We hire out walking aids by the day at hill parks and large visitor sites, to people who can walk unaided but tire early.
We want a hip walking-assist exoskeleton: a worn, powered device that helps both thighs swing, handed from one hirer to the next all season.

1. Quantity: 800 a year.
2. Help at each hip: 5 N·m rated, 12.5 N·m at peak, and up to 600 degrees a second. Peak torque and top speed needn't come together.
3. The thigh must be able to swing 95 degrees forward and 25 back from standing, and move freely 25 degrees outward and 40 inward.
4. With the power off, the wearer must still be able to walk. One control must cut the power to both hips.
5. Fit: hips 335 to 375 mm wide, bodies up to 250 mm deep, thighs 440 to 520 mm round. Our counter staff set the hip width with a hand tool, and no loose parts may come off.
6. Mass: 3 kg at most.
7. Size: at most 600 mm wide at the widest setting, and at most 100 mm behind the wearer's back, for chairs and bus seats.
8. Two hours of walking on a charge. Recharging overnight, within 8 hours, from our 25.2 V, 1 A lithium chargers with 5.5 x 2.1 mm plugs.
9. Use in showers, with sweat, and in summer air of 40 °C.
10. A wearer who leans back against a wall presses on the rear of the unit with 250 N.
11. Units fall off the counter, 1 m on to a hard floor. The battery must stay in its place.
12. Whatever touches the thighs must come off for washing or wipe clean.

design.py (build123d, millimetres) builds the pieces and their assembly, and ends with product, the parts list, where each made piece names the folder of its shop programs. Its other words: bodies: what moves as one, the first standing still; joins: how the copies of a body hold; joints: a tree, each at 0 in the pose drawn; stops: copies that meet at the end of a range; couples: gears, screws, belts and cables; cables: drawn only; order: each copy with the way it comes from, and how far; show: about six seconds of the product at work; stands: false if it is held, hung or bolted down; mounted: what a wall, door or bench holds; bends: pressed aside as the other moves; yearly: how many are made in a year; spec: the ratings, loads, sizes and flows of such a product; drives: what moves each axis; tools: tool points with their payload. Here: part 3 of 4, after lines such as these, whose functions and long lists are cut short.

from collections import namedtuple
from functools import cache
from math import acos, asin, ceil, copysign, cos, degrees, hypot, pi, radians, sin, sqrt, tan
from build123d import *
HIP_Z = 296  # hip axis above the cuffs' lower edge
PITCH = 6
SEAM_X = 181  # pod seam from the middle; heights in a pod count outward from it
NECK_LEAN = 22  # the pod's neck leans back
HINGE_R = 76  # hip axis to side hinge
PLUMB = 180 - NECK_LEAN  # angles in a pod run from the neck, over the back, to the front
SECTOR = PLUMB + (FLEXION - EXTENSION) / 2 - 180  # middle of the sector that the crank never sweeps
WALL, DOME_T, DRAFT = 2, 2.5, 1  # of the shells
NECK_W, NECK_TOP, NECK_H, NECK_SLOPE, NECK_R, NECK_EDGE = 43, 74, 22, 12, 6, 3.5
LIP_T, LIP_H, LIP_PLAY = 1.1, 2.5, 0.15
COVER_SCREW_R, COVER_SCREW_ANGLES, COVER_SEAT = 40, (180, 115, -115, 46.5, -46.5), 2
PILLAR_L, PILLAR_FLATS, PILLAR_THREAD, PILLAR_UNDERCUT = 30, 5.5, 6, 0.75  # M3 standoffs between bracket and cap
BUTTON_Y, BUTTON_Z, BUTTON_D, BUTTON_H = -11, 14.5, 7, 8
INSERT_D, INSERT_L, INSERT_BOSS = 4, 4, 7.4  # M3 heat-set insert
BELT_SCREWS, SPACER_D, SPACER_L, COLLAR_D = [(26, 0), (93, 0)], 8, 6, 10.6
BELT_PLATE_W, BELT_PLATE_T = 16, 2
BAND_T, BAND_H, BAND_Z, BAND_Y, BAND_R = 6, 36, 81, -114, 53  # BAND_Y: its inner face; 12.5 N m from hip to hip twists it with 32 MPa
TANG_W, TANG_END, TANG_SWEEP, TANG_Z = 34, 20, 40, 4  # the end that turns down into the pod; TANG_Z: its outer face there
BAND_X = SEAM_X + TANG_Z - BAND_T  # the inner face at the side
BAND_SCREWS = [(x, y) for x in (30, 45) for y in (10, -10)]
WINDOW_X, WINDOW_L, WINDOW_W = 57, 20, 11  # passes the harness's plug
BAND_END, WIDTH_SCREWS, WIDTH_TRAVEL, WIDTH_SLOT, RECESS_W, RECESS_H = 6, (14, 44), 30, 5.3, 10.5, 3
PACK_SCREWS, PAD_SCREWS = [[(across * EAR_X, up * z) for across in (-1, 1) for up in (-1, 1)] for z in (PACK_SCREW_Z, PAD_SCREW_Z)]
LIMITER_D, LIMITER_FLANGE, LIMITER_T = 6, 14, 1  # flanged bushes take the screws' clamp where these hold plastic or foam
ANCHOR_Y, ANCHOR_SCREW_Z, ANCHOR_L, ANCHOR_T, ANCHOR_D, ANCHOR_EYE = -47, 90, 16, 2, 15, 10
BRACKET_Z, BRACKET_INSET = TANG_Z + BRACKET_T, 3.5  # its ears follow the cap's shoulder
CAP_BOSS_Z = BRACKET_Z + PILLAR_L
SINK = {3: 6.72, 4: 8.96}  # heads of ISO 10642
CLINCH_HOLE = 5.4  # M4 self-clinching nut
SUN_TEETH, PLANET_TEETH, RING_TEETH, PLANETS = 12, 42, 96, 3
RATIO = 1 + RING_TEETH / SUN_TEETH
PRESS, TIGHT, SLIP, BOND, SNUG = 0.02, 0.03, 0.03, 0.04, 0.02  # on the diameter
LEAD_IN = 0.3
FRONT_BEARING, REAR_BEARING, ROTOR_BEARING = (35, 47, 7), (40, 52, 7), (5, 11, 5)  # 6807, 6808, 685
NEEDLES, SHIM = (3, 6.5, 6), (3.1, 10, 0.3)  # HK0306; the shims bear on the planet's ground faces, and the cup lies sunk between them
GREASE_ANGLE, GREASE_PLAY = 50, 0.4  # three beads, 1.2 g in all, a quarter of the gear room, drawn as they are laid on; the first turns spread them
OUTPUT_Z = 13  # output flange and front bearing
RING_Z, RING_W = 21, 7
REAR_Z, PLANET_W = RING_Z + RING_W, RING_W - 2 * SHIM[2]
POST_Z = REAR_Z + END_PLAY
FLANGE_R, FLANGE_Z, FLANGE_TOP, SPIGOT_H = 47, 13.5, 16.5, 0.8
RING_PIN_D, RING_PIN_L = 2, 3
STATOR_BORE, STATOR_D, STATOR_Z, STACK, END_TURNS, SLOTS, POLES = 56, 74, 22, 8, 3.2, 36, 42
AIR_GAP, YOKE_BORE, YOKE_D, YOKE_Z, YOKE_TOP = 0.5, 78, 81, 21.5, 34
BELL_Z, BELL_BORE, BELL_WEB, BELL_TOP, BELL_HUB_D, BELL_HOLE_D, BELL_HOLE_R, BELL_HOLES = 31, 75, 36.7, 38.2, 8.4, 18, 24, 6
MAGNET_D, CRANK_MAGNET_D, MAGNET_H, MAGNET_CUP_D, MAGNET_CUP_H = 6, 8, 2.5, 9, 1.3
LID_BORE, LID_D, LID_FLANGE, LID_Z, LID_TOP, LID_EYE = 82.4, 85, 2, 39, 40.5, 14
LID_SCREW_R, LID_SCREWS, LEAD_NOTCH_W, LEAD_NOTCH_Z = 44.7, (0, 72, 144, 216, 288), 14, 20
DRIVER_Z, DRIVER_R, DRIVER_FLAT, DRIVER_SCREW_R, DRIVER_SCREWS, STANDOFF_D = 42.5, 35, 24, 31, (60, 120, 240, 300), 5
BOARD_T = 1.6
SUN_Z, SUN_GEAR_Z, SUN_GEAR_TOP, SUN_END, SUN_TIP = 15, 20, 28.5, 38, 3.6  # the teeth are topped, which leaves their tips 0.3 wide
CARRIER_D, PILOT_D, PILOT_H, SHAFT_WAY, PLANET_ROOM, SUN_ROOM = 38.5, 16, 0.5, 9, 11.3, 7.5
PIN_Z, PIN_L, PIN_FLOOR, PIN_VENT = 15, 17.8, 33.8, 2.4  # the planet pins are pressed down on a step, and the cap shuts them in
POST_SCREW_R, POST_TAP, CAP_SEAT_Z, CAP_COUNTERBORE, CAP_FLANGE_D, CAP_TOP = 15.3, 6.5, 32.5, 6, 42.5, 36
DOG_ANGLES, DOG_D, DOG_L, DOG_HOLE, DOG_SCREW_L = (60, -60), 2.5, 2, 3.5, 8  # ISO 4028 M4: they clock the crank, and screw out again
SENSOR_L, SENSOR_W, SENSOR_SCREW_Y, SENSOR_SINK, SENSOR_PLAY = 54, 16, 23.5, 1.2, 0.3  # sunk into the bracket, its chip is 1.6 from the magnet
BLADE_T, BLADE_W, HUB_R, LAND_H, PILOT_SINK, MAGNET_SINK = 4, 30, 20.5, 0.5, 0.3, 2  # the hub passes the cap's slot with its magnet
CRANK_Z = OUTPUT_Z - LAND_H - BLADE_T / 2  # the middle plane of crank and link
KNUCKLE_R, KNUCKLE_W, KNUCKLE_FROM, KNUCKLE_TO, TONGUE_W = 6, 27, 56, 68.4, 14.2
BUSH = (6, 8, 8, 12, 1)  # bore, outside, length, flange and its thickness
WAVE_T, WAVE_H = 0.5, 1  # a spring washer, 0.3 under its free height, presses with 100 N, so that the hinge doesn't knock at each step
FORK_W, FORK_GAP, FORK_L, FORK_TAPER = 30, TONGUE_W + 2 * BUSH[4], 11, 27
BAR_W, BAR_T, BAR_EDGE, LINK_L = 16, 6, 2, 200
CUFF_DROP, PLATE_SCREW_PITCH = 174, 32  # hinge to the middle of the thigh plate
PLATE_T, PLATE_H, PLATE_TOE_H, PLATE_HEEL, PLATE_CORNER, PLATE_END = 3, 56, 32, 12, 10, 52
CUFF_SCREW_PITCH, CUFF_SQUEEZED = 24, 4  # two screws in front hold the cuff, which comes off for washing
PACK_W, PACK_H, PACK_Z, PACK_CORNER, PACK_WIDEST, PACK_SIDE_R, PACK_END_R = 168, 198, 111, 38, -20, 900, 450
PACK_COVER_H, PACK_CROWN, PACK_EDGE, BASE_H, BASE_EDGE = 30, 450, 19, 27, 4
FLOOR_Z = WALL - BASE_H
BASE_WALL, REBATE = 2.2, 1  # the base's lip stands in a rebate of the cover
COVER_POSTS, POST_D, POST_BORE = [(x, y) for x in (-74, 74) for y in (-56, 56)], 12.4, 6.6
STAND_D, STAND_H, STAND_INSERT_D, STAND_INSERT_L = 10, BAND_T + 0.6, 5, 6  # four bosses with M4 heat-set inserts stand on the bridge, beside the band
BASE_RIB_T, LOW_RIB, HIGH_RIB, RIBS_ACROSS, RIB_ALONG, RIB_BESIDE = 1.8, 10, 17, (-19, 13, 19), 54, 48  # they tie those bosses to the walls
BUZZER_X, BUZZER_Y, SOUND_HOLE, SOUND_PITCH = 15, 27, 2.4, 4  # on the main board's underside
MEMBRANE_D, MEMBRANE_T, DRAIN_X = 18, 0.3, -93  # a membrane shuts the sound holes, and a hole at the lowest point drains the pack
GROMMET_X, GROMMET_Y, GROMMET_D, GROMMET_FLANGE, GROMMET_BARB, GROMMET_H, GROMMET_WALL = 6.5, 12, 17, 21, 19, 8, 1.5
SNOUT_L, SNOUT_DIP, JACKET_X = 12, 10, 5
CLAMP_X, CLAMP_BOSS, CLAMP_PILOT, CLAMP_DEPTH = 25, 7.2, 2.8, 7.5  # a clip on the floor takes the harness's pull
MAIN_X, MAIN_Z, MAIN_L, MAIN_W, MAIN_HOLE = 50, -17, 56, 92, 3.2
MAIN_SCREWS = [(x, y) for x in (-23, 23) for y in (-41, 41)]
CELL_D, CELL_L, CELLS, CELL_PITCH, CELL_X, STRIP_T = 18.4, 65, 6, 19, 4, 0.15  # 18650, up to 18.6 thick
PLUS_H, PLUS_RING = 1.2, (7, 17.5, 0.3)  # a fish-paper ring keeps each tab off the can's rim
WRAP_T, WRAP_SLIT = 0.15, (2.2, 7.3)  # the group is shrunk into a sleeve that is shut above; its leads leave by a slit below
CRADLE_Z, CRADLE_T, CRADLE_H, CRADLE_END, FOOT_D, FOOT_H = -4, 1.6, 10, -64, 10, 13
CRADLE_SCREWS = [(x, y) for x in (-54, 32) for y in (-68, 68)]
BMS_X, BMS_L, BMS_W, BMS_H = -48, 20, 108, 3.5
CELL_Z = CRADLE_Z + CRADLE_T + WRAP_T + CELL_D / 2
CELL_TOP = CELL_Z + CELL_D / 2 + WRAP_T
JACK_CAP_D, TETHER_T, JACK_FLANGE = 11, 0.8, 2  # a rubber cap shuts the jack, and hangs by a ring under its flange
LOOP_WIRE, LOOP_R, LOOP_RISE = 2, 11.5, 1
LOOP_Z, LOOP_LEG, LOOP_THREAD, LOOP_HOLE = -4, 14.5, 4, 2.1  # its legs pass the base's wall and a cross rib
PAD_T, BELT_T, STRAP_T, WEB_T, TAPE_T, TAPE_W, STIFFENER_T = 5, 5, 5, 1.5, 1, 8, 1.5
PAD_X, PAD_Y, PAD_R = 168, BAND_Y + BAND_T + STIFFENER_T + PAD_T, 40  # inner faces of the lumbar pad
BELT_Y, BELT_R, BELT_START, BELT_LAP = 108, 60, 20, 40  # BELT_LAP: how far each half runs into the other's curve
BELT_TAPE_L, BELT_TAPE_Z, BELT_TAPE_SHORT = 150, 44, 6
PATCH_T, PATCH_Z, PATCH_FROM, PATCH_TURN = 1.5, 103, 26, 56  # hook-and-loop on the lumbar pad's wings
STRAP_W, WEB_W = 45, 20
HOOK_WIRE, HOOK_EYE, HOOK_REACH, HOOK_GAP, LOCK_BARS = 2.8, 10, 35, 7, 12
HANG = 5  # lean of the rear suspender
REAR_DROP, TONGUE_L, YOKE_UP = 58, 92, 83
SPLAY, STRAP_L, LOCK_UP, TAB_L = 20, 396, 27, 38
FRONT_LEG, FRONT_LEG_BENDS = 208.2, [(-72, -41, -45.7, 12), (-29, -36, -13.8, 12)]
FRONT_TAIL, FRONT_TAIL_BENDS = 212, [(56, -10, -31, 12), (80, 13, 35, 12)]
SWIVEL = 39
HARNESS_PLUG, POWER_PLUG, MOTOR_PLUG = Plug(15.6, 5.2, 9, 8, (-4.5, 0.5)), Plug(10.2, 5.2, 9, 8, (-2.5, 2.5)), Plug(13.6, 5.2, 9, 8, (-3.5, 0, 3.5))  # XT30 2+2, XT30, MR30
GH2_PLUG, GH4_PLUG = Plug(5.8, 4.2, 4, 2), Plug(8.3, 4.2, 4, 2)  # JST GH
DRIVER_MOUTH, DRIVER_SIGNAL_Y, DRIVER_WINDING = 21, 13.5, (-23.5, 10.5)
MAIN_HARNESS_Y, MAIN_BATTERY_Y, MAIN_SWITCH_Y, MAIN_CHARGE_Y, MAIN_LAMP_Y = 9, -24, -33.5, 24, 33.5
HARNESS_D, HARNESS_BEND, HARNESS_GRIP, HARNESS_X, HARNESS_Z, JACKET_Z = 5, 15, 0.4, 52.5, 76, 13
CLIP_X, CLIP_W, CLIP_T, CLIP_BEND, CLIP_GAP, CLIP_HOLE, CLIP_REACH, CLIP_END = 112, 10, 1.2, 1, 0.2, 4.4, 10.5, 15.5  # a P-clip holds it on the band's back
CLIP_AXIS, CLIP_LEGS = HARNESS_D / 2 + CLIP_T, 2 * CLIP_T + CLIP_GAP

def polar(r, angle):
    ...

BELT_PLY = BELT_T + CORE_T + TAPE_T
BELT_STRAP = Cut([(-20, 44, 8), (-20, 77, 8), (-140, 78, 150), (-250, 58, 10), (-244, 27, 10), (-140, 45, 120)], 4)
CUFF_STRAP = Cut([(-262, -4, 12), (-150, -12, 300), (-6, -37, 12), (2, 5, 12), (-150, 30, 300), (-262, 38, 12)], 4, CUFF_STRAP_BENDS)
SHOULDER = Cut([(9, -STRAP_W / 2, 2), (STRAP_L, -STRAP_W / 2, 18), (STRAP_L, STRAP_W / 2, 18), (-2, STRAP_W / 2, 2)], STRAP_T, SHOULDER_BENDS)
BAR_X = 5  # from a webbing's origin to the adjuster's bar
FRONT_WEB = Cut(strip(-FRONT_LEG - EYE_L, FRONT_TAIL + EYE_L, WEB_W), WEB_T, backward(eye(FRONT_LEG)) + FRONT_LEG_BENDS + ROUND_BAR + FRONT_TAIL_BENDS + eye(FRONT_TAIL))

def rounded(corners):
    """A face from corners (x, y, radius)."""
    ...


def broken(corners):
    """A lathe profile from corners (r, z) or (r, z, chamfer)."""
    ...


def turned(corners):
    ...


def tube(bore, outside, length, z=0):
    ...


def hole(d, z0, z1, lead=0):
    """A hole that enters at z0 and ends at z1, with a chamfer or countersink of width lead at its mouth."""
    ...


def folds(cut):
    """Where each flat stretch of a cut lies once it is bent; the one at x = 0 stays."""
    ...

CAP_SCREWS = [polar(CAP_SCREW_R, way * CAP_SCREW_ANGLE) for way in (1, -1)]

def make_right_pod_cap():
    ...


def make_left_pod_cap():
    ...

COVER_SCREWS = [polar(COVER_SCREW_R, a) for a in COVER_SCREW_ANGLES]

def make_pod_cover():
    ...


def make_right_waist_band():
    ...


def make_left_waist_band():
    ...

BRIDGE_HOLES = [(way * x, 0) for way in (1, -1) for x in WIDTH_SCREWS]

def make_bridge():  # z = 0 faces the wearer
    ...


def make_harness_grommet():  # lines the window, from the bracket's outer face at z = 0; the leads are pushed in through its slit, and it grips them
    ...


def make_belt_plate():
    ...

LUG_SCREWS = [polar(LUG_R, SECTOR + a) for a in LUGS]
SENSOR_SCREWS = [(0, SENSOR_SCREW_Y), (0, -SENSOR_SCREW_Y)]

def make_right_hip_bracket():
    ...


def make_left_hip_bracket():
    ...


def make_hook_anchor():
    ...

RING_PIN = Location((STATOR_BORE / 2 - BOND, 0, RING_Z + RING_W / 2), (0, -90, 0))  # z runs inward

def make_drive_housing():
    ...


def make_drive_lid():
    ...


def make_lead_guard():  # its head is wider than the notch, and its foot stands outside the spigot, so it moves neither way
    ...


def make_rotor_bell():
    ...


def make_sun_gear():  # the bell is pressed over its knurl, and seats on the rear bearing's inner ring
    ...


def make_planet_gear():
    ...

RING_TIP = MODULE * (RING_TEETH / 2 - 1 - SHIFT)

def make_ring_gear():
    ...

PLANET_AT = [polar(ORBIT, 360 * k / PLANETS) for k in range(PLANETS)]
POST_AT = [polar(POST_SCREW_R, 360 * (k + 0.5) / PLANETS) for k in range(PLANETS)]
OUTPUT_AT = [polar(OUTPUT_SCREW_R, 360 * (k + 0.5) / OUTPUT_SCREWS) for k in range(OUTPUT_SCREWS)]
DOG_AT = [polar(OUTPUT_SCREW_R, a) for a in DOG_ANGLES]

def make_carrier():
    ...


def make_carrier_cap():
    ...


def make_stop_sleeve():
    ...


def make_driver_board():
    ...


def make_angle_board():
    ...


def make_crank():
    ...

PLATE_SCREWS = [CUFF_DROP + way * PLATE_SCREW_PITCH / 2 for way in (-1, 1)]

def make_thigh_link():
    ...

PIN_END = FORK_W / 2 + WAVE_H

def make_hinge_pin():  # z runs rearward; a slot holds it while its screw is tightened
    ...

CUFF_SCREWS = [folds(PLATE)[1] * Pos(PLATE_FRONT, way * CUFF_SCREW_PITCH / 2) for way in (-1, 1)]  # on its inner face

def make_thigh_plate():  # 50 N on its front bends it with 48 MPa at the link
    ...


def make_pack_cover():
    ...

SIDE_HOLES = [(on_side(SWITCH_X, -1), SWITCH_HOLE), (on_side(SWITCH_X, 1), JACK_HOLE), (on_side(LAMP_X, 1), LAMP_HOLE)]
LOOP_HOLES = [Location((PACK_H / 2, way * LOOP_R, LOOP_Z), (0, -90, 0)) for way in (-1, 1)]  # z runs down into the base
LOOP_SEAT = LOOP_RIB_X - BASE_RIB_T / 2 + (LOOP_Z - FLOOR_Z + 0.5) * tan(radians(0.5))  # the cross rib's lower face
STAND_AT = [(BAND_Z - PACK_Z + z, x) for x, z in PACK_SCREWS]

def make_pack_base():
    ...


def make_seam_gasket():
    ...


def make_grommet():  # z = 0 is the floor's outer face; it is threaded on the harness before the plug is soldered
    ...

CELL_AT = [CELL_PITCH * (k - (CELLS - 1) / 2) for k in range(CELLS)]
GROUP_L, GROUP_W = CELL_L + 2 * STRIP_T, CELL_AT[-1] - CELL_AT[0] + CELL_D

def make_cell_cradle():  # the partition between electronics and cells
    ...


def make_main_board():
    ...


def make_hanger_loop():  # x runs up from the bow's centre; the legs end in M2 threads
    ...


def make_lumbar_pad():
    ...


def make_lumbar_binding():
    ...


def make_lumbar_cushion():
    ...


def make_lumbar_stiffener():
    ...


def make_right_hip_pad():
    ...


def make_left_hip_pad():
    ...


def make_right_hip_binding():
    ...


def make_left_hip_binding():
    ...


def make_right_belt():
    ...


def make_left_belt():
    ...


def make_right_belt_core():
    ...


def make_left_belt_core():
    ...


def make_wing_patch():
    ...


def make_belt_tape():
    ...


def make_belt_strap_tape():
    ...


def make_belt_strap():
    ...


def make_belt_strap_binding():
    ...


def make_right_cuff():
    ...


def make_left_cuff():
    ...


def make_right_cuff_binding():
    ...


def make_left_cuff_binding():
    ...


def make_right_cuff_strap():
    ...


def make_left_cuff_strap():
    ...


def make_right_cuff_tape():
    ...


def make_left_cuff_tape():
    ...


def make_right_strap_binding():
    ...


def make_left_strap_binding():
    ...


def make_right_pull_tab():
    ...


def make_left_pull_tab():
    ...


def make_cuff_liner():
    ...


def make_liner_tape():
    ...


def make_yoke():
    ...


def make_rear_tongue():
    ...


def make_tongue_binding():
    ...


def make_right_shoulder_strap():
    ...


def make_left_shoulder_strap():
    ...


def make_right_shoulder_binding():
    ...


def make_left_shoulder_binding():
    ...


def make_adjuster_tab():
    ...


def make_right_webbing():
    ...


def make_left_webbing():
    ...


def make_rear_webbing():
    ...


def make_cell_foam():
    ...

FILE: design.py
# ================================================================ bought parts
def with_socket(body, key, top, depth):
    with BuildPart() as screw:
        add(body)
        with BuildSketch(Plane.XY.offset(top)):
            RegularPolygon(key / 2, 6, major_radius=False)
        extrude(amount=-depth, mode=Mode.SUBTRACT)
    return screw.part


def shank(d, length):
    return [(0, -length), (d / 2, -length, 0.12 * d), (d / 2, 0)]


def domed(d, length, head, height, rim, top):
    with BuildPart() as screw:
        with BuildSketch(Plane.XZ):
            with BuildLine():
                Polyline(*broken([(top / 2, height), (0, height), *shank(d, length), (head / 2, 0), (head / 2, rim)]))
                RadiusArc((head / 2, rim), (top / 2, height), -0.45 * head)
            make_face()
        revolve(axis=Axis.Z)
    return screw.part


def make_cap_screw(d, length):  # ISO 4762
    head, key = {2: (3.8, 1.5), 3: (5.5, 2.5)}[d]
    return with_socket(turned([*shank(d, length), (head / 2, 0), (head / 2, d, 0.1 * d), (0, d)]), key, d, 0.55 * d)


def make_button_screw(length, d=4):  # ISO 7380
    head, height, top, key, depth = {4: (7.6, 2.2, 3.2, 2.5, 1.3), 5: (9.5, 2.75, 3.9, 3, 1.6)}[d]
    return with_socket(domed(d, length, head, height, 0.16 * height, top), key, height, depth)


def make_countersunk_screw(d, length):  # ISO 10642
    return with_socket(turned([*shank(d, length)[:2], (d / 2, (d - SINK[d]) / 2), (SINK[d] / 2, 0), (0, 0)]), d / 2 + 0.5, 0, 0.4 * d)


def make_pan_screw(d, length):  # ISO 7045, and the tapping screws for plastics
    head, height = {2.5: (5, 2.1), 2.9: (5.5, 2.4), 3: (5.6, 2.4), 3.5: (6.6, 2.9)}[d]
    with BuildPart() as screw:
        add(domed(d, length, head, height, 0.45 * height, 0.58 * head))
        with Locations(Pos(0, 0, height), Pos(0, 0, height) * Rot(0, 0, 90)):
            Box(0.5 * head, 0.6, height, mode=Mode.SUBTRACT)
    return screw.part


def make_dog_screw():  # ISO 4028 M4
    r, shoulder = (DOG_D - SLIP) / 2, DOG_L - DOG_SCREW_L
    return with_socket(turned([(0, -DOG_SCREW_L), (r, -DOG_SCREW_L, 0.2), (r, shoulder), (2, shoulder, 0.4), (2, 0, 0.4), (0, 0)]), 2, 0, 2.5)


def make_dowel(d, length):
    return turned([(0, 0), (d / 2, 0, 0.1 * d), (d / 2, length, 0.1 * d), (0, length)])


WASHER, LARGE_WASHER, M5_WASHER = (4.3, 9, 0.8), (4.3, 12, 1), (5.3, 10, 1)  # ISO 7089 and ISO 7093, M4; ISO 7089, M5


def make_wave_washer():  # DIN 137 A6, curved, at its fitted height
    bore, outside, bow = 6.4, 11, WAVE_H - WAVE_T
    with BuildPart() as washer:
        with BuildSketch(Plane.XZ):
            with BuildLine():
                for z in (0, WAVE_T):
                    ThreePointArc((-outside / 2, z), (0, z + bow), (outside / 2, z))
                for x in (-outside / 2, outside / 2):
                    Line((x, 0), (x, WAVE_T))
            make_face()
        extrude(amount=outside, both=True)
        add(tube(bore, outside - 0.1, WAVE_H + 2, -1), mode=Mode.INTERSECT)
    return washer.part


def make_limiter(length):  # a flanged bush; its end stands on z = 0
    return turned([(2.15, 0), (LIMITER_D / 2, 0), (LIMITER_D / 2, length), (LIMITER_FLANGE / 2, length), (LIMITER_FLANGE / 2, length + LIMITER_T), (2.15, length + LIMITER_T)])


def make_membrane():
    return hole(MEMBRANE_D, 0, MEMBRANE_T)


def make_shim():
    return tube(*SHIM)


def make_gear_grease():  # a bead on the outside of a carrier's post
    with BuildPart() as bead:
        with BuildSketch(Plane.XZ.rotated((0, 0, -GREASE_ANGLE / 2))):
            with Locations((CARRIER_D / 2, 0)):
                Rectangle(RING_TIP - GREASE_PLAY - CARRIER_D / 2, PLANET_W, align=(Align.MIN, Align.MIN))
        revolve(axis=Axis.Z, revolution_arc=GREASE_ANGLE)
    return bead.part


def make_spacer():
    return tube(4.3, SPACER_D, SPACER_L)


def make_pillar():  # a male-female hexagon standoff
    with BuildPart() as pillar:
        add(turned([(0, 0), (0.59 * PILLAR_FLATS, 0, 0.45), (0.59 * PILLAR_FLATS, PILLAR_L, 0.45), (0, PILLAR_L)]))
        with BuildSketch():
            RegularPolygon(PILLAR_FLATS / 2, 6, major_radius=False, rotation=30)
        extrude(amount=PILLAR_L, mode=Mode.INTERSECT)
        add(turned([*shank(3, PILLAR_THREAD)[:2], (1.5, -PILLAR_UNDERCUT), (1.2, -PILLAR_UNDERCUT), (1.2, 0), (0, 0)]))
        add(hole(3, PILLAR_L, PILLAR_L - PILLAR_THREAD), mode=Mode.SUBTRACT)
    return pillar.part


def make_insert(d, outside, length):
    return tube(d, outside, length, -length)


def make_clinch_nut():
    return turned([(2, -0.9), (CLINCH_HOLE / 2, -0.9), (CLINCH_HOLE / 2, 0), (3.95, 0), (3.95, 2), (2, 2)])


def make_magnet(d):
    return turned([(0, 0), (d / 2, 0, 0.2), (d / 2, MAGNET_H, 0.2), (0, MAGNET_H)])


def make_inner_ring(bore, outside, width):
    return turned([(bore / 2, 0, 0.2), (bore / 2 + 0.16 * (outside - bore), 0), (bore / 2 + 0.16 * (outside - bore), width), (bore / 2, width, 0.2)])


def make_outer_ring(bore, outside, width):  # with its two seals
    seal, lip = bore / 2 + 0.16 * (outside - bore) + 0.05, outside / 2 - 0.16 * (outside - bore)
    return turned([(seal, 0.3), (lip, 0.3), (lip, 0), (outside / 2, 0, 0.3), (outside / 2, width, 0.3), (lip, width), (lip, width - 0.3), (seal, width - 0.3)])

def make_needle_bearing():  # a drawn cup with its caged needles
    bore, outside, width = NEEDLES
    return turned([(bore / 2 + 0.3, 0), (outside / 2, 0, 0.3), (outside / 2, width, 0.3), (bore / 2 + 0.3, width), (bore / 2 + 0.3, width - 0.8), ((bore + SLIP) / 2, width - 0.8),
                   ((bore + SLIP) / 2, 0.8), (bore / 2 + 0.3, 0.8)])


def make_bush():  # sold oversize
    bore, outside, length, flange, t = BUSH
    return turned([(bore / 2, t - length), ((outside + TIGHT) / 2, t - length, 0.3), ((outside + TIGHT) / 2, 0), (flange / 2, 0), (flange / 2, t), (bore / 2, t, 0.3)])


TOOTH_W, TOOTH_ROOT, TOOTH_TIP, TIP_W, COIL_W, MAGNET_W = 2.2, 30.2, 36, 4.8, 4.8, 4.6  # the motor


def make_stator_stack():
    with BuildPart() as stack:
        with BuildSketch(Plane.XY.offset(STATOR_Z)):
            Circle(TOOTH_ROOT)
            with PolarLocations(STATOR_BORE / 2, SLOTS):
                Rectangle(TOOTH_TIP - STATOR_BORE / 2, TOOTH_W, align=(Align.MIN, Align.CENTER))
            with PolarLocations(TOOTH_TIP, SLOTS):
                Rectangle(2, TIP_W, align=(Align.MIN, Align.CENTER))
            Circle(STATOR_D / 2, mode=Mode.INTERSECT)
        extrude(amount=STACK)
        add(hole(STATOR_BORE, STATOR_Z, STATOR_Z + STACK, LEAD_IN), mode=Mode.SUBTRACT)
    return stack.part


def make_stator_winding():
    with BuildPart() as coil:
        with BuildSketch(Plane((TOOTH_ROOT + 0.3, 0, STATOR_Z + STACK / 2), (0, 1, 0), (1, 0, 0))):
            SlotOverall(STACK + 2 * END_TURNS, COIL_W, rotation=90)
            Rectangle(TOOTH_W, STACK, mode=Mode.SUBTRACT)
        extrude(amount=TOOTH_TIP - TOOTH_ROOT - 0.4)
    with BuildPart() as winding:
        add(tube(2 * TOOTH_ROOT + 3, 2 * TOOTH_TIP - 2, 1.6, STATOR_Z - END_TURNS - 0.6))  # the links from coil to coil
        with PolarLocations(0, SLOTS):
            add(coil.part)
    return winding.part


def make_rotor_ring():
    with BuildPart() as rotor:
        add(turned([(YOKE_BORE / 2, YOKE_Z), (YOKE_D / 2, YOKE_Z), (YOKE_D / 2, YOKE_TOP), (YOKE_BORE / 2, YOKE_TOP, LEAD_IN)]))
        with BuildSketch(Plane.XY.offset(STATOR_Z)):
            with PolarLocations(STATOR_D / 2 + AIR_GAP, POLES):
                Rectangle(2, MAGNET_W, align=(Align.MIN, Align.CENTER))
        extrude(amount=STACK)
    return rotor.part


def keyed(plug, grip=0):
    """The nose of a plug; one corner is cut, so that it goes in one way only."""
    w, h = (plug.width + grip) / 2 - 0.7, plug.height - 0.7
    return Plane.YZ * rounded([(-w, 0.7), (w, 0.7), (w, h - 1), (w - 1, h), (-w, h)])


def make_socket(plug):  # stands on the board, with its mouth at x = 0
    with BuildPart() as socket:
        Box(plug.depth, plug.width, plug.height, align=(Align.MAX, Align.CENTER, Align.MIN))
        extrude(keyed(plug), 0.7 * plug.depth, dir=(-1, 0, 0), mode=Mode.SUBTRACT)
    return socket.part


def make_plug(plug):
    with BuildPart() as body:
        with Locations((0, 0, 0.2)):
            Box(plug.grip, plug.width, plug.height - 0.4, align=(Align.MIN, Align.CENTER, Align.MIN))
        extrude(keyed(plug, TIGHT), 0.7 * plug.depth, dir=(-1, 0, 0))
    return body.part


def make_cell():  # 18650
    return turned([(0, 0), (CELL_D / 2, 0, 0.4), (CELL_D / 2, CELL_L - PLUS_H, 0.4), (3.3, CELL_L - PLUS_H), (3.3, CELL_L), (0, CELL_L)])


def make_cell_wrap():  # as shrunk; x runs along the cells
    with BuildPart() as wrap:
        for skin, mode in ((WRAP_T, Mode.ADD), (0, Mode.SUBTRACT)):
            with BuildSketch(Plane.YZ):
                SlotOverall(GROUP_W + 2 * skin, CELL_D + 2 * skin)
            extrude(amount=GROUP_L / 2 + skin, both=True, mode=mode)
        with Locations((-GROUP_L / 2, 0, WRAP_SLIT[0])):
            Box(1, CELL_AT[-1] - CELL_AT[0] + STRIP_W + 0.6, WRAP_SLIT[1] - WRAP_SLIT[0], align=(Align.CENTER, Align.CENTER, Align.MIN), mode=Mode.SUBTRACT)
    return wrap.part


STRIP_W, STRIP_L, EAR_L = 8, 28, 5


def make_cell_strip(length):
    with BuildPart() as tab:
        Box(STRIP_W, length, STRIP_T, align=(Align.CENTER, Align.CENTER, Align.MIN))
    return tab.part


def make_end_strip():  # the lead is soldered to its ear, away from the cell
    with BuildPart() as tab:
        add(make_cell_strip(STRIP_W))
        with Locations((STRIP_W / 2, 0, 0)):
            Box(STRIP_T, STRIP_W, EAR_L, align=(Align.MAX, Align.CENTER, Align.MIN))
    return tab.part


def make_protection_board():
    with BuildPart() as board:
        Box(BMS_L, BMS_W, BOARD_T, align=(Align.CENTER, Align.CENTER, Align.MIN))
        with Locations((-2, 18, 0)):
            with GridLocations(0, 12, 1, 5):
                Box(10, 7, BMS_H, align=(Align.CENTER, Align.CENTER, Align.MIN))
    return board.part


def make_power_switch():
    with BuildPart() as switch:
        add(turned([(0, -14), (4.75, -14), (4.75, -BASE_WALL), (3.5, -BASE_WALL), (3.5, 3), (2.5, 3), (2.5, 6, 0.8), (0, 6)]))
        with Locations((-2.2, 0, -14), (2.2, 0, -14)):
            Box(1.6, 0.6, 5.1, align=(Align.CENTER, Align.CENTER, Align.MAX))
    return switch.part


def make_charge_jack():  # for a 5.5 x 2.1 plug
    return turned([(0, -13), (3.25, -13), (3.25, -8), (4, -8), (4, 0), (5, 0), (5, JACK_FLANGE), (2.8, JACK_FLANGE), (2.8, -7.5), (1, -7.5), (1, 0), (0, 0)])


def make_jack_cap():  # as shut; the tether leaves toward -x
    r, lid, bow = JACK_CAP_D / 2, TETHER_T + JACK_FLANGE, JACK_CAP_D / 2 + 2.5
    with BuildPart() as cap:
        add(tube(8, JACK_CAP_D, TETHER_T))
        add(turned([(1.2, lid - 4), (2.9, lid - 4, 0.4), (2.9, lid), (r, lid), (r, lid + 1.5, 0.5), (0, lid + 1.5), (0, lid - 1), (1.2, lid - 1)]))
        with BuildSketch(Plane.XZ):
            with Locations((-bow, lid - JACK_FLANGE / 2)):
                SlotCenterPoint((r, 0), (0, 0), JACK_FLANGE + 2 * TETHER_T)
                SlotCenterPoint((r, 0), (0, 0), JACK_FLANGE, mode=Mode.SUBTRACT)
            with Locations((1 - r, 0)):
                Rectangle(4 * r, 4 * r, align=(Align.MIN, Align.CENTER), mode=Mode.SUBTRACT)
        extrude(amount=1.5, both=True)
    return cap.part


def make_thin_nut(d, across, height):
    with BuildPart() as nut:
        with BuildSketch():
            RegularPolygon(across / 2, 6, major_radius=False)
            Circle(d / 2, mode=Mode.SUBTRACT)
        extrude(amount=height)
    return nut.part


def make_lamp():
    with BuildPart() as lamp:
        add(turned([(0, 0), (1.9, 0), (1.9, 1), (1.5, 1), (1.5, 3.7), (0, 3.7)]))
        with Locations((0, 0, 3.7)):
            Sphere(1.49)
        with Locations((-1.25, 0), (1.25, 0)):
            Box(0.5, 0.5, 4, align=(Align.CENTER, Align.CENTER, Align.MAX))
    return lamp.part


BUTTON_L = 7


def make_assist_button():  # snaps into the wall, whose outside is z = 0
    r = BUTTON_D / 2
    return turned([(0, -BUTTON_L), (r - 0.3, -BUTTON_L), (r + 0.3, -WALL - 0.2), (r, -WALL - 0.2), (r, 0), (r + 1, 0), (r + 1, 1, 0.4), (r - 0.5, 1), (r - 0.5, BUTTON_H, 0.8), (0, BUTTON_H)])


def make_cable_clip():  # a P-clip, as closed; the cable runs along y
    loop, bend, upper = CLIP_AXIS - CLIP_T / 2, CLIP_BEND + CLIP_T / 2, CLIP_LEGS - CLIP_T / 2
    fall = degrees(asin((CLIP_AXIS - upper - bend) / (loop + bend)))
    knee = (loop + bend) * cos(radians(fall))
    with BuildPart() as clip:
        with BuildLine(Plane.XZ) as band:
            Line((CLIP_END, CLIP_T / 2), (0, CLIP_T / 2))
            CenterArc((0, CLIP_AXIS), loop, -90, -270 - fall)
            CenterArc((knee, upper + bend), bend, 180 - fall, 90 + fall)
            Line((knee, upper), (CLIP_END, upper))
        with BuildSketch(Plane((CLIP_END, 0, CLIP_T / 2), (0, 1, 0), (-1, 0, 0))):
            Rectangle(CLIP_W, CLIP_T)
        sweep(path=band.line)
        with Locations((CLIP_REACH, 0)):
            Cylinder(CLIP_HOLE / 2, 2 * CLIP_AXIS, mode=Mode.SUBTRACT)
        fillet(clip.edges().filter_by(Axis.Z).group_by(Axis.X)[-1], 0.4 * CLIP_W)
    return clip.part


def wire_ring(corners, d, plane=Plane.XY):
    """A closed ring of round wire along corners (x, y, radius)."""
    centre = (plane * rounded(corners)).outer_wire()
    return Solid.sweep(Face(Wire.make_circle(d / 2, Plane(centre @ 0, z_dir=centre % 0))), centre)


def d_shape(depth, d, r):
    half = (WEB_W + d) / 2 + 0.3
    return wire_ring([(0, -half, d / 2 + 0.2), (depth, -half, r), (depth, half, r), (0, half, d / 2 + 0.2)], d)


ALONG_X = Rot(0, 90, 0)
SWIVEL_D, SWIVEL_L = 2.8, 3.6


def make_hook_eye():
    with BuildPart() as ring:
        add(d_shape(HOOK_EYE, HOOK_WIRE, 8))
        with Locations(ALONG_X):
            add(hole(6, HOOK_EYE - SWIVEL_L / 2, HOOK_EYE + SWIVEL_L / 2))
            add(hole(SWIVEL_D + 0.1, HOOK_EYE - SWIVEL_L / 2, HOOK_EYE + SWIVEL_L / 2), mode=Mode.SUBTRACT)
    return ring.part


HOOK_BOW, HOOK_NECK = (HOOK_GAP + HOOK_WIRE) / 2, HOOK_EYE + SWIVEL_L / 2 + 4
BOW_X = HOOK_REACH - HOOK_GAP / 2


def make_snap_hook():
    head = HOOK_EYE - SWIVEL_L / 2
    with BuildPart() as hook:
        with BuildLine(Plane.XZ) as spine:
            CenterArc((BOW_X, 0), HOOK_BOW, -90, 180)
            TangentArc((BOW_X, HOOK_BOW), (HOOK_NECK - 2, 0.8), tangent=(-1, 0))
        with BuildSketch(Plane.YZ.offset(BOW_X)):
            with Locations((0, -HOOK_BOW)):
                Circle(HOOK_WIRE / 2)
        sweep(path=spine.wire())
        with Locations(ALONG_X):
            add(turned([(0, head - 1.5), (2.3, head - 1.5, 0.5), (2.3, head), (SWIVEL_D / 2, head), (SWIVEL_D / 2, head + SWIVEL_L + 0.1), (2.8, head + SWIVEL_L + 0.1), (2.8, HOOK_NECK), (0, HOOK_NECK)]))
    return hook.part


def make_hook_gate():  # a spring leaf
    with BuildPart() as gate:
        with BuildSketch(Plane.XZ):
            Polygon((HOOK_NECK, -1.5), (HOOK_NECK, -2.3), (HOOK_NECK + 7, -HOOK_BOW - 0.4), (BOW_X, -HOOK_BOW - 0.4), (BOW_X, 0.4 - HOOK_BOW), (HOOK_NECK + 7, 0.4 - HOOK_BOW), align=None)
        extrude(amount=1.2, both=True)
    return gate.part


def make_tail_ring():
    with BuildPart() as ring:
        add(d_shape(16, 2.5, 11.5))
    return ring.part


def make_adjuster():  # a ladder lock: the tab's bar, the webbing's bar, and the lip that pinches the tail
    side = rounded([(-3.5, -2, 2), (LOCK_BARS + 7, -2, 4), (LOCK_BARS + 15, 4, 1), (LOCK_BARS + 14, 6, 1), (LOCK_BARS + 2, 4, 6), (-3.5, 2.5, 2)])
    with BuildPart() as lock:
        for way in (-1, 1):
            extrude(Plane.XZ.offset(way * (WEB_W / 2 + 2)) * side, 1.5, both=True)
        with BuildSketch(Plane.XZ):
            with Locations((0, 0), (LOCK_BARS, 0)):
                Circle(WEB_T)
            Polygon((LOCK_BARS + 7, 2 * WEB_T), (LOCK_BARS + 13.5, 3.8), (LOCK_BARS + 13.5, 5.6), (LOCK_BARS + 7, 4.7), align=None)
        extrude(amount=WEB_W / 2 + 1, both=True)
    return lock.part


# ================================================================ places
def mirrored(place):
    """The left copy's place. Every piece on the right has its plane of symmetry, or its mirror plane, at y = 0."""
    plane = Plane(place)
    flip = lambda v: Vector(-v.X, v.Y, v.Z)
    return Plane(flip(plane.origin), flip(plane.x_dir), flip(plane.z_dir)).location


def pair(*places):
    return [*places, *map(mirrored, places)]


def facing(origin, x, z):
    return Plane(origin, x, z).location


def up(z, x=0, y=0):
    return Pos(x, y, z)


def down(z, x=0, y=0):
    """For a screw that is driven outward: its shank runs toward +z."""
    return Pos(x, y, z) * Rot(180, 0, 0)


FRAME = Location((0, 0, HIP_Z), (-PITCH, 0, 0))
POD = FRAME * facing((SEAM_X, 0, 0), (0, *polar(1, 90 + NECK_LEAN)), (1, 0, 0))
DRIVE = POD * Rot(0, 0, SECTOR)
OUTPUT = POD * Rot(0, 0, PLUMB + PITCH)
CRANK = OUTPUT * up(CRANK_Z)
LINK = CRANK * Pos(HINGE_R, 0)
CUFF_AT = LINK * Location((CUFF_DROP, 0, BAR_T / 2), (0, 0, 90))
PACK = FRAME * facing((0, BAND_Y - STAND_H - BASE_H, PACK_Z), (0, 0, 1), (0, -1, 0))
BAND_AT = FRAME * facing((0, BAND_Y, 0), (1, 0, 0), (0, -1, 0))
BRIDGE_AT = BAND_AT * up(-BAND_T, 0, BAND_Z)
CLIPS = [BAND_AT * facing((CLIP_X, HARNESS_Z, 0), (0, 1, 0), (0, 0, -1)), PACK * facing((CLAMP_X, CLIP_REACH - RIB_ALONG, -BASE_H), (0, -1, 0), (0, 0, -1))]  # on the band, on the pack
CLIP_WASHERS = [clip * up(CLIP_LEGS, CLIP_REACH) for clip in CLIPS]
BOOT_AT = PACK * facing((GROMMET_X, -GROMMET_Y, -BASE_H), (*polar(1, -90 - SNOUT_DIP), 0), (0, 0, -1))
LUMBAR_AT = BAND_AT * up(BAND_Y - PAD_Y)
PATCH_AT = LUMBAR_AT * up(-PAD_R, PAD_X - PAD_R, PATCH_Z) * Rot(0, PATCH_FROM, 0) * up(PAD_R + PAD_T, -1)
HIP_PAD_AT = FRAME * facing((PAD_X - PAD_T, 0, 0), (0, 1, 0), (1, 0, 0))
BELT_AT = FRAME * facing((PAD_X, BELT_START, 0), (0, 1, 0), (1, 0, 0))
BELT_PLATE_AT = POD * up(TANG_Z - BAND_T - SPACER_L - BELT_PLATE_T)
BELT_TAPE_AT = FRAME * facing((PAD_X - BELT_R - 1, BELT_Y + BELT_PLY - TAPE_T, BELT_TAPE_Z), (1, 0, 0), (0, 1, 0))
BELT_STRAP_AT = FRAME * facing((0, BELT_Y + 2 * BELT_PLY - TAPE_T, 0), (-1, 0, 0), (0, 1, 0))
ANCHOR_AT = FRAME * facing((BAND_X - ANCHOR_T, ANCHOR_Y, ANCHOR_SCREW_Z), (0, 0, 1), (1, 0, 0))
LOOP_AT = PACK * Pos(PACK_H / 2 + LOOP_RISE, 0, LOOP_Z)

# the suspenders, from the pack's loop up to the yoke and down to the side anchors; a hook's x runs from its eye's bar to its tip
REAR_HOOK = Pos((LOOP_AT * Pos(LOOP_R - LOOP_WIRE / 2, 0)).position) * Rot(-HANG, 0, 0) * facing((0, 0, HOOK_REACH - 0.1), (0, 0, -1), (0, -1, 0))
REAR_LOCK = REAR_HOOK * Pos(-REAR_DROP - LOCK_BARS, 0)
YOKE_AT = REAR_LOCK * Pos(-YOKE_UP + LOCK_BARS, 0, -2 * WEB_T - STRAP_T) * Rot(0, 0, 180)
SHOULDER_AT = YOKE_AT * Pos(7, -23.5) * Rot(0, 0, -SPLAY)
FRONT_LOCK = SHOULDER_AT * folds(SHOULDER)[-1] * Pos(STRAP_L - LOCK_UP, 0, STRAP_T + 2 * WEB_T)
THROUGH_LOCK = Pos(LOCK_BARS + BAR_X, 0, -2 * WEB_T) * Rot(0, 0, 180)
TAB_ON_LOCK = Pos(-10, 0, -2 * WEB_T)
FRONT_HOOK = FRONT_LOCK * THROUGH_LOCK * folds(FRONT_WEB)[2] * Pos(-FRONT_LEG, 0, 2 * WEB_T) * Rot(0, 0, 180)
TAIL_RING = FRONT_LOCK * THROUGH_LOCK * folds(FRONT_WEB)[-3] * Pos(FRONT_TAIL, 0, 2 * WEB_T)
LOCKS, HOOKS = [*pair(FRONT_LOCK), REAR_LOCK], [*pair(FRONT_HOOK * Rot(SWIVEL, 0, 0)), REAR_HOOK]

PLATE_ON_LINK = CUFF_AT * up(-BAR_T - PLATE_T)
STRAP_ON_CUFF = CUFF_AT * up(STRAP_T + TAPE_T)
HINGE = LINK * Rot(90, 0, 0)  # z runs rearward along the pin
LINKS = [LINK * Rot(180, 0, 0), mirrored(LINK)]  # one piece, turned over for the right side
CUFF_BUSHES = [PLATE_ON_LINK * place * up(PLATE_T) for place in CUFF_SCREWS]
DRIVER = DRIVE * up(DRIVER_Z)
SENSOR = POD * down(TANG_Z + SENSOR_SINK)
MAIN = PACK * up(MAIN_Z, MAIN_X)
CARRIER_TURN = PLUMB + PITCH - SECTOR  # from the ring's first tooth
ROTOR = DRIVE * Rot(0, 0, RATIO * CARRIER_TURN)
PLANET_PLACES = [OUTPUT * up(RING_Z + SHIM[2], *at) * Rot(0, 0, 360 * k / PLANETS + (180 - (CARRIER_TURN + 360 * k / PLANETS) * RING_TEETH) / PLANET_TEETH) for k, at in enumerate(PLANET_AT)]
BUTTON_AT = POD * Location((NECK_TOP - (BUTTON_Z - BUTTON_D / 2 - 1) * tan(radians(DRAFT)), BUTTON_Y, BUTTON_Z), (0, 90, 0))
CELL_PLACES = [PACK * up(CELL_Z, CELL_X, y) * Rot(0, 90 * (-1) ** k, 0) * up(-CELL_L / 2) for k, y in enumerate(CELL_AT)]


def cell_end(k, y):
    """A strip's place on the plus end of cell k."""
    return PACK * up(CELL_Z, CELL_X, y) * Rot(0, 90 * (-1) ** k, 0) * up(CELL_L / 2)


def mouth(x, y):
    """A socket on a board, opening toward its nearer edge."""
    return Location((x, y, BOARD_T), (0, 0, 180 * (x < 0)))


DRIVER_PORTS = {"harness": mouth(DRIVER_MOUTH, 0), "motor": mouth(-DRIVER_MOUTH, 0), "button": mouth(DRIVER_MOUTH, -DRIVER_SIGNAL_Y), "angle": mouth(DRIVER_MOUTH, DRIVER_SIGNAL_Y),
                "winding": mouth(*DRIVER_WINDING)}
MAIN_PORTS = {name: mouth(-MAIN_L / 2, y) for name, y in (("right", -MAIN_HARNESS_Y), ("left", MAIN_HARNESS_Y), ("battery", MAIN_BATTERY_Y), ("switch", MAIN_SWITCH_Y), ("charge", MAIN_CHARGE_Y), ("lamp", MAIN_LAMP_Y))}
SENSOR_PORT = mouth(SENSOR_W / 2, 0)
HARNESS_PORTS = [board * DRIVER_PORTS["harness"] for board in pair(DRIVER)] + [MAIN * MAIN_PORTS["right"], MAIN * MAIN_PORTS["left"]]
BMS = PACK * up(CRADLE_Z + CRADLE_T, BMS_X)
BATTERY_PORTS = [MAIN * MAIN_PORTS["battery"], BMS * mouth(-BMS_L / 2, MAIN_BATTERY_Y)]
MOTOR_PORTS = [board * DRIVER_PORTS["motor"] for board in pair(DRIVER)]
GH2_PORTS = [board * DRIVER_PORTS["button"] for board in pair(DRIVER)] + [MAIN * MAIN_PORTS["switch"], MAIN * MAIN_PORTS["lamp"]] + [board * DRIVER_PORTS["winding"] for board in pair(DRIVER)]
GH4_PORTS = [board * DRIVER_PORTS["angle"] for board in pair(DRIVER)] + [board * SENSOR_PORT for board in pair(SENSOR)] + [MAIN * MAIN_PORTS["charge"]]


def copies(piece, places):
    return [place * piece for place in places]


if __name__ == "__main__":
    insert, m2_screw, button_screw, sunk_screw = make_insert(3, INSERT_D, INSERT_L), make_cap_screw(2, 5), make_button_screw(8), make_countersunk_screw(4, 12)
    assembly = Compound(children=[
        BRIDGE_AT * make_bridge(),  # Bridge-1
        BAND_AT * make_right_waist_band(),  # Right waist band-1
        mirrored(BAND_AT) * make_left_waist_band(),  # Left waist band-1
        *copies(tube(*M5_WASHER), [BRIDGE_AT * down(RECESS_H, *at) for at in BRIDGE_HOLES]),  # Bridge washer
        *copies(make_button_screw(10, 5), [BRIDGE_AT * down(RECESS_H - M5_WASHER[2], *at) for at in BRIDGE_HOLES]),  # Bridge screw
        POD * make_right_pod_cap(),  # Right pod cap-1
        mirrored(POD) * make_left_pod_cap(),  # Left pod cap-1
        *copies(make_pod_cover(), pair(POD)),  # Pod cover
        POD * up(TANG_Z) * make_right_hip_bracket(),  # Right hip bracket-1
        mirrored(POD * up(TANG_Z)) * make_left_hip_bracket(),  # Left hip bracket-1
        *copies(make_clinch_nut(), pair(*[POD * up(BRACKET_Z, *at) for at in BAND_SCREWS])),  # Bracket nut
        *copies(sunk_screw, pair(*[POD * down(TANG_Z - BAND_T, *at) for at in BAND_SCREWS])),  # Band screw
        *copies(make_harness_grommet(), pair(POD * up(BRACKET_Z, WINDOW_X))),  # Harness grommet
        *copies(insert, pair(*[POD * down(CAP_BOSS_Z, *at) for at in CAP_SCREWS])),  # Cap insert
        *copies(make_pillar(), pair(*[POD * down(CAP_BOSS_Z, *at) for at in CAP_SCREWS])),  # Cap pillar
        *copies(make_countersunk_screw(3, 8), pair(*[POD * down(TANG_Z, *at) for at in CAP_SCREWS])),  # Cap screw
        *copies(make_pan_screw(2.5, 5), pair(*[POD * down(COVER_SEAT, *at) for at in COVER_SCREWS])),  # Cover screw
        *copies(make_assist_button(), pair(BUTTON_AT)),  # Assist button
        *copies(make_hook_anchor(), pair(ANCHOR_AT)),  # Hook anchor
        *copies(button_screw, pair(ANCHOR_AT * down(0))),  # Anchor screw
        *copies(make_cable_clip(), pair(*CLIPS)),  # Cable clip
        *copies(tube(*WASHER), pair(*CLIP_WASHERS)),  # Clip washer
        *copies(button_screw, pair(CLIP_WASHERS[0] * up(WASHER[2]))),  # Clip screw
        *copies(make_pan_screw(3.5, 9.5), pair(CLIP_WASHERS[1] * up(WASHER[2]))),  # Clamp screw

        *copies(make_drive_housing(), pair(DRIVE)),  # Drive housing
        *copies(tube(*WASHER), pair(*[POD * down(TANG_Z, *at) for at in LUG_SCREWS])),  # Drive washer
        *copies(button_screw, pair(*[POD * down(TANG_Z - WASHER[2], *at) for at in LUG_SCREWS])),  # Drive screw
        *copies(make_stop_sleeve(), pair(*[POD * up(BRACKET_Z, *at) for at in LUG_SCREWS[:2]])),  # Stop sleeve
        *copies(make_outer_ring(*FRONT_BEARING), pair(DRIVE * up(OUTPUT_Z))),  # Front bearing outer ring
        *copies(make_inner_ring(*FRONT_BEARING), pair(DRIVE * up(OUTPUT_Z))),  # Front bearing inner ring
        *copies(make_outer_ring(*REAR_BEARING), pair(DRIVE * up(REAR_Z))),  # Rear bearing outer ring
        *copies(make_inner_ring(*REAR_BEARING), pair(DRIVE * up(REAR_Z))),  # Rear bearing inner ring
        *copies(make_ring_gear(), pair(DRIVE)),  # Ring gear
        *copies(make_dowel(RING_PIN_D, RING_PIN_L), pair(DRIVE * RING_PIN)),  # Ring pin
        *copies(make_carrier(), pair(OUTPUT)),  # Carrier
        *copies(make_carrier_cap(), pair(OUTPUT)),  # Carrier cap
        *copies(make_cap_screw(3, 10), pair(*[OUTPUT * up(CAP_SEAT_Z, *at) for at in POST_AT])),  # Carrier screw
        *copies(make_dowel(NEEDLES[0], PIN_L), pair(*[OUTPUT * up(PIN_Z, *at) for at in PLANET_AT])),  # Planet pin
        *copies(make_shim(), pair(*[OUTPUT * up(z, *at) for z in (RING_Z, POST_Z - SHIM[2]) for at in PLANET_AT])),  # Planet shim
        *copies(make_planet_gear(), pair(*PLANET_PLACES)),  # Planet gear
        *copies(make_needle_bearing(), pair(*[place * up((PLANET_W - NEEDLES[2]) / 2) for place in PLANET_PLACES])),  # Needle bearing
        *copies(make_gear_grease(), pair(*[OUTPUT * Location((0, 0, RING_Z + SHIM[2]), (0, 0, 360 * (k + 0.5) / PLANETS)) for k in range(PLANETS)])),  # Gear grease
        *copies(make_sun_gear(), pair(ROTOR)),  # Sun gear
        *copies(make_outer_ring(*ROTOR_BEARING), pair(OUTPUT * up(SUN_Z), OUTPUT * up(SUN_GEAR_TOP))),  # Rotor bearing outer ring
        *copies(make_inner_ring(*ROTOR_BEARING), pair(OUTPUT * up(SUN_Z), OUTPUT * up(SUN_GEAR_TOP))),  # Rotor bearing inner ring
        *copies(make_stator_stack(), pair(DRIVE)),  # Stator stack
        *copies(make_stator_winding(), pair(DRIVE)),  # Stator winding
        *copies(make_lead_guard(), pair(DRIVE)),  # Lead guard
        *copies(make_rotor_ring(), pair(ROTOR)),  # Rotor ring
        *copies(make_rotor_bell(), pair(ROTOR)),  # Rotor bell
        *copies(make_magnet(MAGNET_D), pair(ROTOR * up(BELL_TOP))),  # Rotor magnet
        *copies(make_drive_lid(), pair(DRIVE)),  # Drive lid
        *copies(m2_screw, pair(*[DRIVE * up(FLANGE_TOP + LID_FLANGE, *polar(LID_SCREW_R, a)) for a in LID_SCREWS])),  # Lid screw
        *copies(make_driver_board(), pair(DRIVER)),  # Driver board
        *copies(m2_screw, pair(*[DRIVER * up(BOARD_T, *polar(DRIVER_SCREW_R, a)) for a in DRIVER_SCREWS])),  # Driver screw
        *copies(make_angle_board(), pair(SENSOR)),  # Angle board
        *copies(make_cap_screw(2, 4), pair(*[SENSOR * up(BOARD_T, *at) for at in SENSOR_SCREWS])),  # Sensor screw

        *copies(make_crank(), pair(CRANK)),  # Crank
        *copies(make_countersunk_screw(4, 10), pair(*[CRANK * down(-BLADE_T / 2, *at) for at in OUTPUT_AT])),  # Crank screw
        *copies(make_dog_screw(), pair(*[OUTPUT * down(OUTPUT_Z + DOG_L - DOG_SCREW_L, *at) for at in DOG_AT])),  # Locating screw
        *copies(make_magnet(CRANK_MAGNET_D), pair(CRANK * up(MAGNET_SINK - BLADE_T / 2 - MAGNET_H))),  # Crank magnet
        *copies(make_bush(), pair(HINGE * up(TONGUE_W / 2), HINGE * down(-TONGUE_W / 2))),  # Hinge bush
        *copies(make_thigh_link(), LINKS),  # Thigh link
        *copies(make_hinge_pin(), pair(HINGE)),  # Hinge pin
        *copies(make_wave_washer(), pair(HINGE * up(FORK_W / 2))),  # Wave washer
        *copies(tube(*LARGE_WASHER), pair(HINGE * up(PIN_END))),  # Hinge washer
        *copies(make_button_screw(6), pair(HINGE * up(PIN_END + LARGE_WASHER[2]))),  # Hinge screw
        *copies(make_thigh_plate(), pair(PLATE_ON_LINK)),  # Thigh plate
        *copies(button_screw, pair(*[PLATE_ON_LINK * down(0, 0, x - CUFF_DROP) for x in PLATE_SCREWS])),  # Plate screw
        *copies(make_liner_tape(), pair(PLATE_ON_LINK * up(-TAPE_T))),  # Liner tape
        *copies(make_cuff_liner(), pair(PLATE_ON_LINK * up(-TAPE_T - STRAP_T))),  # Cuff liner
        CUFF_AT * make_right_cuff(),  # Right cuff-1
        mirrored(CUFF_AT) * make_left_cuff(),  # Left cuff-1
        *copies(make_limiter(CUFF_SQUEEZED), pair(*CUFF_BUSHES)),  # Cuff bush

        *copies(button_screw, pair(*[place * up(CUFF_SQUEEZED + LIMITER_T) for place in CUFF_BUSHES])),  # Cuff screw
        CUFF_AT * up(STRAP_T) * make_right_cuff_tape(),  # Right cuff tape-1
        mirrored(CUFF_AT * up(STRAP_T)) * make_left_cuff_tape(),  # Left cuff tape-1
        CUFF_AT * up(STRAP_T) * make_right_cuff_binding(),  # Right cuff binding-1
        mirrored(CUFF_AT * up(STRAP_T)) * make_left_cuff_binding(),  # Left cuff binding-1
        STRAP_ON_CUFF * make_right_cuff_strap(),  # Right cuff strap-1
        mirrored(STRAP_ON_CUFF) * make_left_cuff_strap(),  # Left cuff strap-1
        STRAP_ON_CUFF * up(CUFF_STRAP.t) * make_right_strap_binding(),  # Right strap binding-1
        mirrored(STRAP_ON_CUFF * up(CUFF_STRAP.t)) * make_left_strap_binding(),  # Left strap binding-1
        STRAP_ON_CUFF * up(CUFF_STRAP.t + TAPE_T) * make_right_pull_tab(),  # Right pull tab-1
        mirrored(STRAP_ON_CUFF * up(CUFF_STRAP.t + TAPE_T)) * make_left_pull_tab(),  # Left pull tab-1

        PACK * make_pack_base(),  # Pack base-1
        PACK * make_pack_cover(),  # Pack cover-1
        *copies(insert, [PACK * down(0, *at) for at in COVER_POSTS]),  # Pack insert
        *copies(make_pan_screw(3, 6), [PACK * down(-WALL, *at) for at in COVER_POSTS]),  # Pack screw
        LOOP_AT * make_hanger_loop(),  # Hanger loop-1
        *copies(make_thin_nut(2, 4, 1.6), [PACK * place * up(PACK_H / 2 - LOOP_SEAT) for place in LOOP_HOLES]),  # Loop nut
        *copies(make_insert(4, STAND_INSERT_D, STAND_INSERT_L), [PACK * down(-BASE_H - STAND_H, *at) for at in STAND_AT]),  # Base insert
        *copies(sunk_screw, [BRIDGE_AT * down(0, *at) for at in PACK_SCREWS]),  # Base screw
        PACK * up(FLOOR_Z, MAIN_X + BUZZER_X, BUZZER_Y) * make_membrane(),  # Sound membrane-1
        PACK * up(LIP_H) * make_seam_gasket(),  # Seam gasket-1
        *copies(make_grommet(), pair(BOOT_AT)),  # Grommet
        MAIN * make_main_board(),  # Main board-1
        *copies(make_pan_screw(2.9, 9.5), [MAIN * up(BOARD_T, *at) for at in MAIN_SCREWS]),  # Board screw
        PACK * up(CRADLE_Z) * make_cell_cradle(),  # Cell cradle-1
        *copies(make_pan_screw(2.9, 9.5), [PACK * up(CRADLE_Z - FOOT_H + CRADLE_T, *at) for at in CRADLE_SCREWS]),  # Cradle screw
        *copies(make_cell(), CELL_PLACES),  # Cell
        *copies(tube(*PLUS_RING), [place * up(CELL_L - PLUS_H) for place in CELL_PLACES]),  # Cell ring
        *copies(make_cell_strip(STRIP_L), [cell_end(k, CELL_AT[k] + CELL_PITCH / 2) for k in range(CELLS - 1)]),  # Cell strip
        *copies(make_end_strip(), [cell_end(1, CELL_AT[0]), cell_end(1, CELL_AT[-1])]),  # End strip
        PACK * up(CELL_Z, CELL_X) * make_cell_wrap(),  # Cell wrap-1
        BMS * make_protection_board(),  # Protection board-1
        PACK * up(CELL_TOP, CELL_X) * make_cell_foam(),  # Cell foam-1
        PACK * SIDE_HOLES[0][0] * make_power_switch(),  # Power switch-1
        PACK * SIDE_HOLES[0][0] * make_thin_nut(7, 9, 1.8),  # Switch nut-1
        PACK * SIDE_HOLES[1][0] * up(TETHER_T) * make_charge_jack(),  # Charge jack-1
        PACK * SIDE_HOLES[1][0] * make_jack_cap(),  # Jack cap-1
        PACK * SIDE_HOLES[1][0] * down(-BASE_WALL) * make_thin_nut(8, 13, 4),  # Jack nut-1
        PACK * SIDE_HOLES[2][0] * up(-BASE_WALL - 1) * make_lamp(),  # Lamp-1
        *copies(make_socket(HARNESS_PLUG), HARNESS_PORTS),  # Harness socket
        *copies(make_plug(HARNESS_PLUG), HARNESS_PORTS),  # Harness plug
        *copies(make_socket(MOTOR_PLUG), MOTOR_PORTS),  # Motor socket
        *copies(make_plug(MOTOR_PLUG), MOTOR_PORTS),  # Motor plug
        *copies(make_socket(POWER_PLUG), BATTERY_PORTS),  # Battery socket
        *copies(make_plug(POWER_PLUG), BATTERY_PORTS),  # Battery plug
        *copies(make_socket(GH2_PLUG), GH2_PORTS),  # Two-pin socket
        *copies(make_plug(GH2_PLUG), GH2_PORTS),  # Two-pin plug
        *copies(make_socket(GH4_PLUG), GH4_PORTS),  # Four-pin socket
        *copies(make_plug(GH4_PLUG), GH4_PORTS),  # Four-pin plug

        LUMBAR_AT * make_lumbar_pad(),  # Lumbar pad-1
        LUMBAR_AT * up(PAD_T) * make_lumbar_binding(),  # Lumbar binding-1
        LUMBAR_AT * up(PAD_T) * make_lumbar_stiffener(),  # Lumbar stiffener-1
        LUMBAR_AT * up(-PAD_T) * make_lumbar_cushion(),  # Lumbar cushion-1
        *copies(make_wing_patch(), pair(PATCH_AT)),  # Wing patch
        *copies(make_limiter(STIFFENER_T), [BRIDGE_AT * down(0, *at) for at in PAD_SCREWS]),  # Pad bush
        *copies(button_screw, [BRIDGE_AT * down(-STIFFENER_T - LIMITER_T, *at) for at in PAD_SCREWS]),  # Back screw
        HIP_PAD_AT * make_right_hip_pad(),  # Right hip pad-1
        mirrored(HIP_PAD_AT) * make_left_hip_pad(),  # Left hip pad-1
        HIP_PAD_AT * up(PAD_T) * make_right_hip_binding(),  # Right hip binding-1
        mirrored(HIP_PAD_AT * up(PAD_T)) * make_left_hip_binding(),  # Left hip binding-1
        BELT_AT * make_right_belt(),  # Right belt-1
        mirrored(BELT_AT) * make_left_belt(),  # Left belt-1
        BELT_AT * up(BELT_T) * make_right_belt_core(),  # Right belt core-1
        mirrored(BELT_AT * up(BELT_T)) * make_left_belt_core(),  # Left belt core-1
        *copies(make_spacer(), pair(*[BELT_PLATE_AT * up(BELT_PLATE_T, *at) for at in BELT_SCREWS])),  # Spacer
        *copies(make_belt_plate(), pair(BELT_PLATE_AT)),  # Belt plate
        *copies(make_button_screw(14), pair(*[BELT_PLATE_AT * down(0, *at) for at in BELT_SCREWS])),  # Belt screw
        BELT_TAPE_AT * make_belt_tape(),  # Belt tape-1
        BELT_STRAP_AT * up(-TAPE_T) * make_belt_strap_tape(),  # Belt strap tape-1
        BELT_STRAP_AT * make_belt_strap(),  # Belt strap-1
        BELT_STRAP_AT * up(BELT_STRAP.t) * make_belt_strap_binding(),  # Belt strap binding-1
        YOKE_AT * up(STRAP_T) * make_yoke(),  # Yoke-1
        YOKE_AT * make_rear_tongue(),  # Rear tongue-1
        YOKE_AT * up(STRAP_T) * make_tongue_binding(),  # Tongue binding-1
        SHOULDER_AT * make_right_shoulder_strap(),  # Right shoulder strap-1
        mirrored(SHOULDER_AT) * make_left_shoulder_strap(),  # Left shoulder strap-1
        SHOULDER_AT * up(STRAP_T) * make_right_shoulder_binding(),  # Right shoulder binding-1
        mirrored(SHOULDER_AT * up(STRAP_T)) * make_left_shoulder_binding(),  # Left shoulder binding-1
        *copies(make_adjuster(), LOCKS),  # Adjuster
        *copies(make_adjuster_tab(), [lock * TAB_ON_LOCK for lock in LOCKS]),  # Adjuster tab
        FRONT_LOCK * THROUGH_LOCK * make_right_webbing(),  # Right webbing-1
        mirrored(FRONT_LOCK * THROUGH_LOCK) * make_left_webbing(),  # Left webbing-1
        REAR_LOCK * THROUGH_LOCK * make_rear_webbing(),  # Rear webbing-1
        *copies(make_hook_eye(), [*pair(FRONT_HOOK), REAR_HOOK]),  # Hook eye
        *copies(make_snap_hook(), HOOKS),  # Snap hook
        *copies(make_hook_gate(), HOOKS),  # Hook gate
        *copies(make_tail_ring(), pair(TAIL_RING)),  # Tail ring
    ])


# ================================================================ product
HANDS = ("right", "left")
BLACK_CLOTH, WHITE, BLACK_PLASTIC, BLACK_METAL = "#141317 fabric", "#f4f3f7 plastic", "#141317 plastic", "black anodised"
ALUMINIUM, GEAR_STEEL, SHELL = "aluminium 6061-T6", "case-hardening steel 16MnCr5", "PC-ABS V0"
MOTOR = "frameless torque motor 81 x 8, outer rotor, 36 slots, 42 poles, 24 V, 0.6 N m, 1.5 N m peak, 0.5 ohm, with a 10k thermistor in its winding"
SWIVEL_HOOK = "swivel snap hook for 20 mm webbing, zinc alloy, 30 kg"
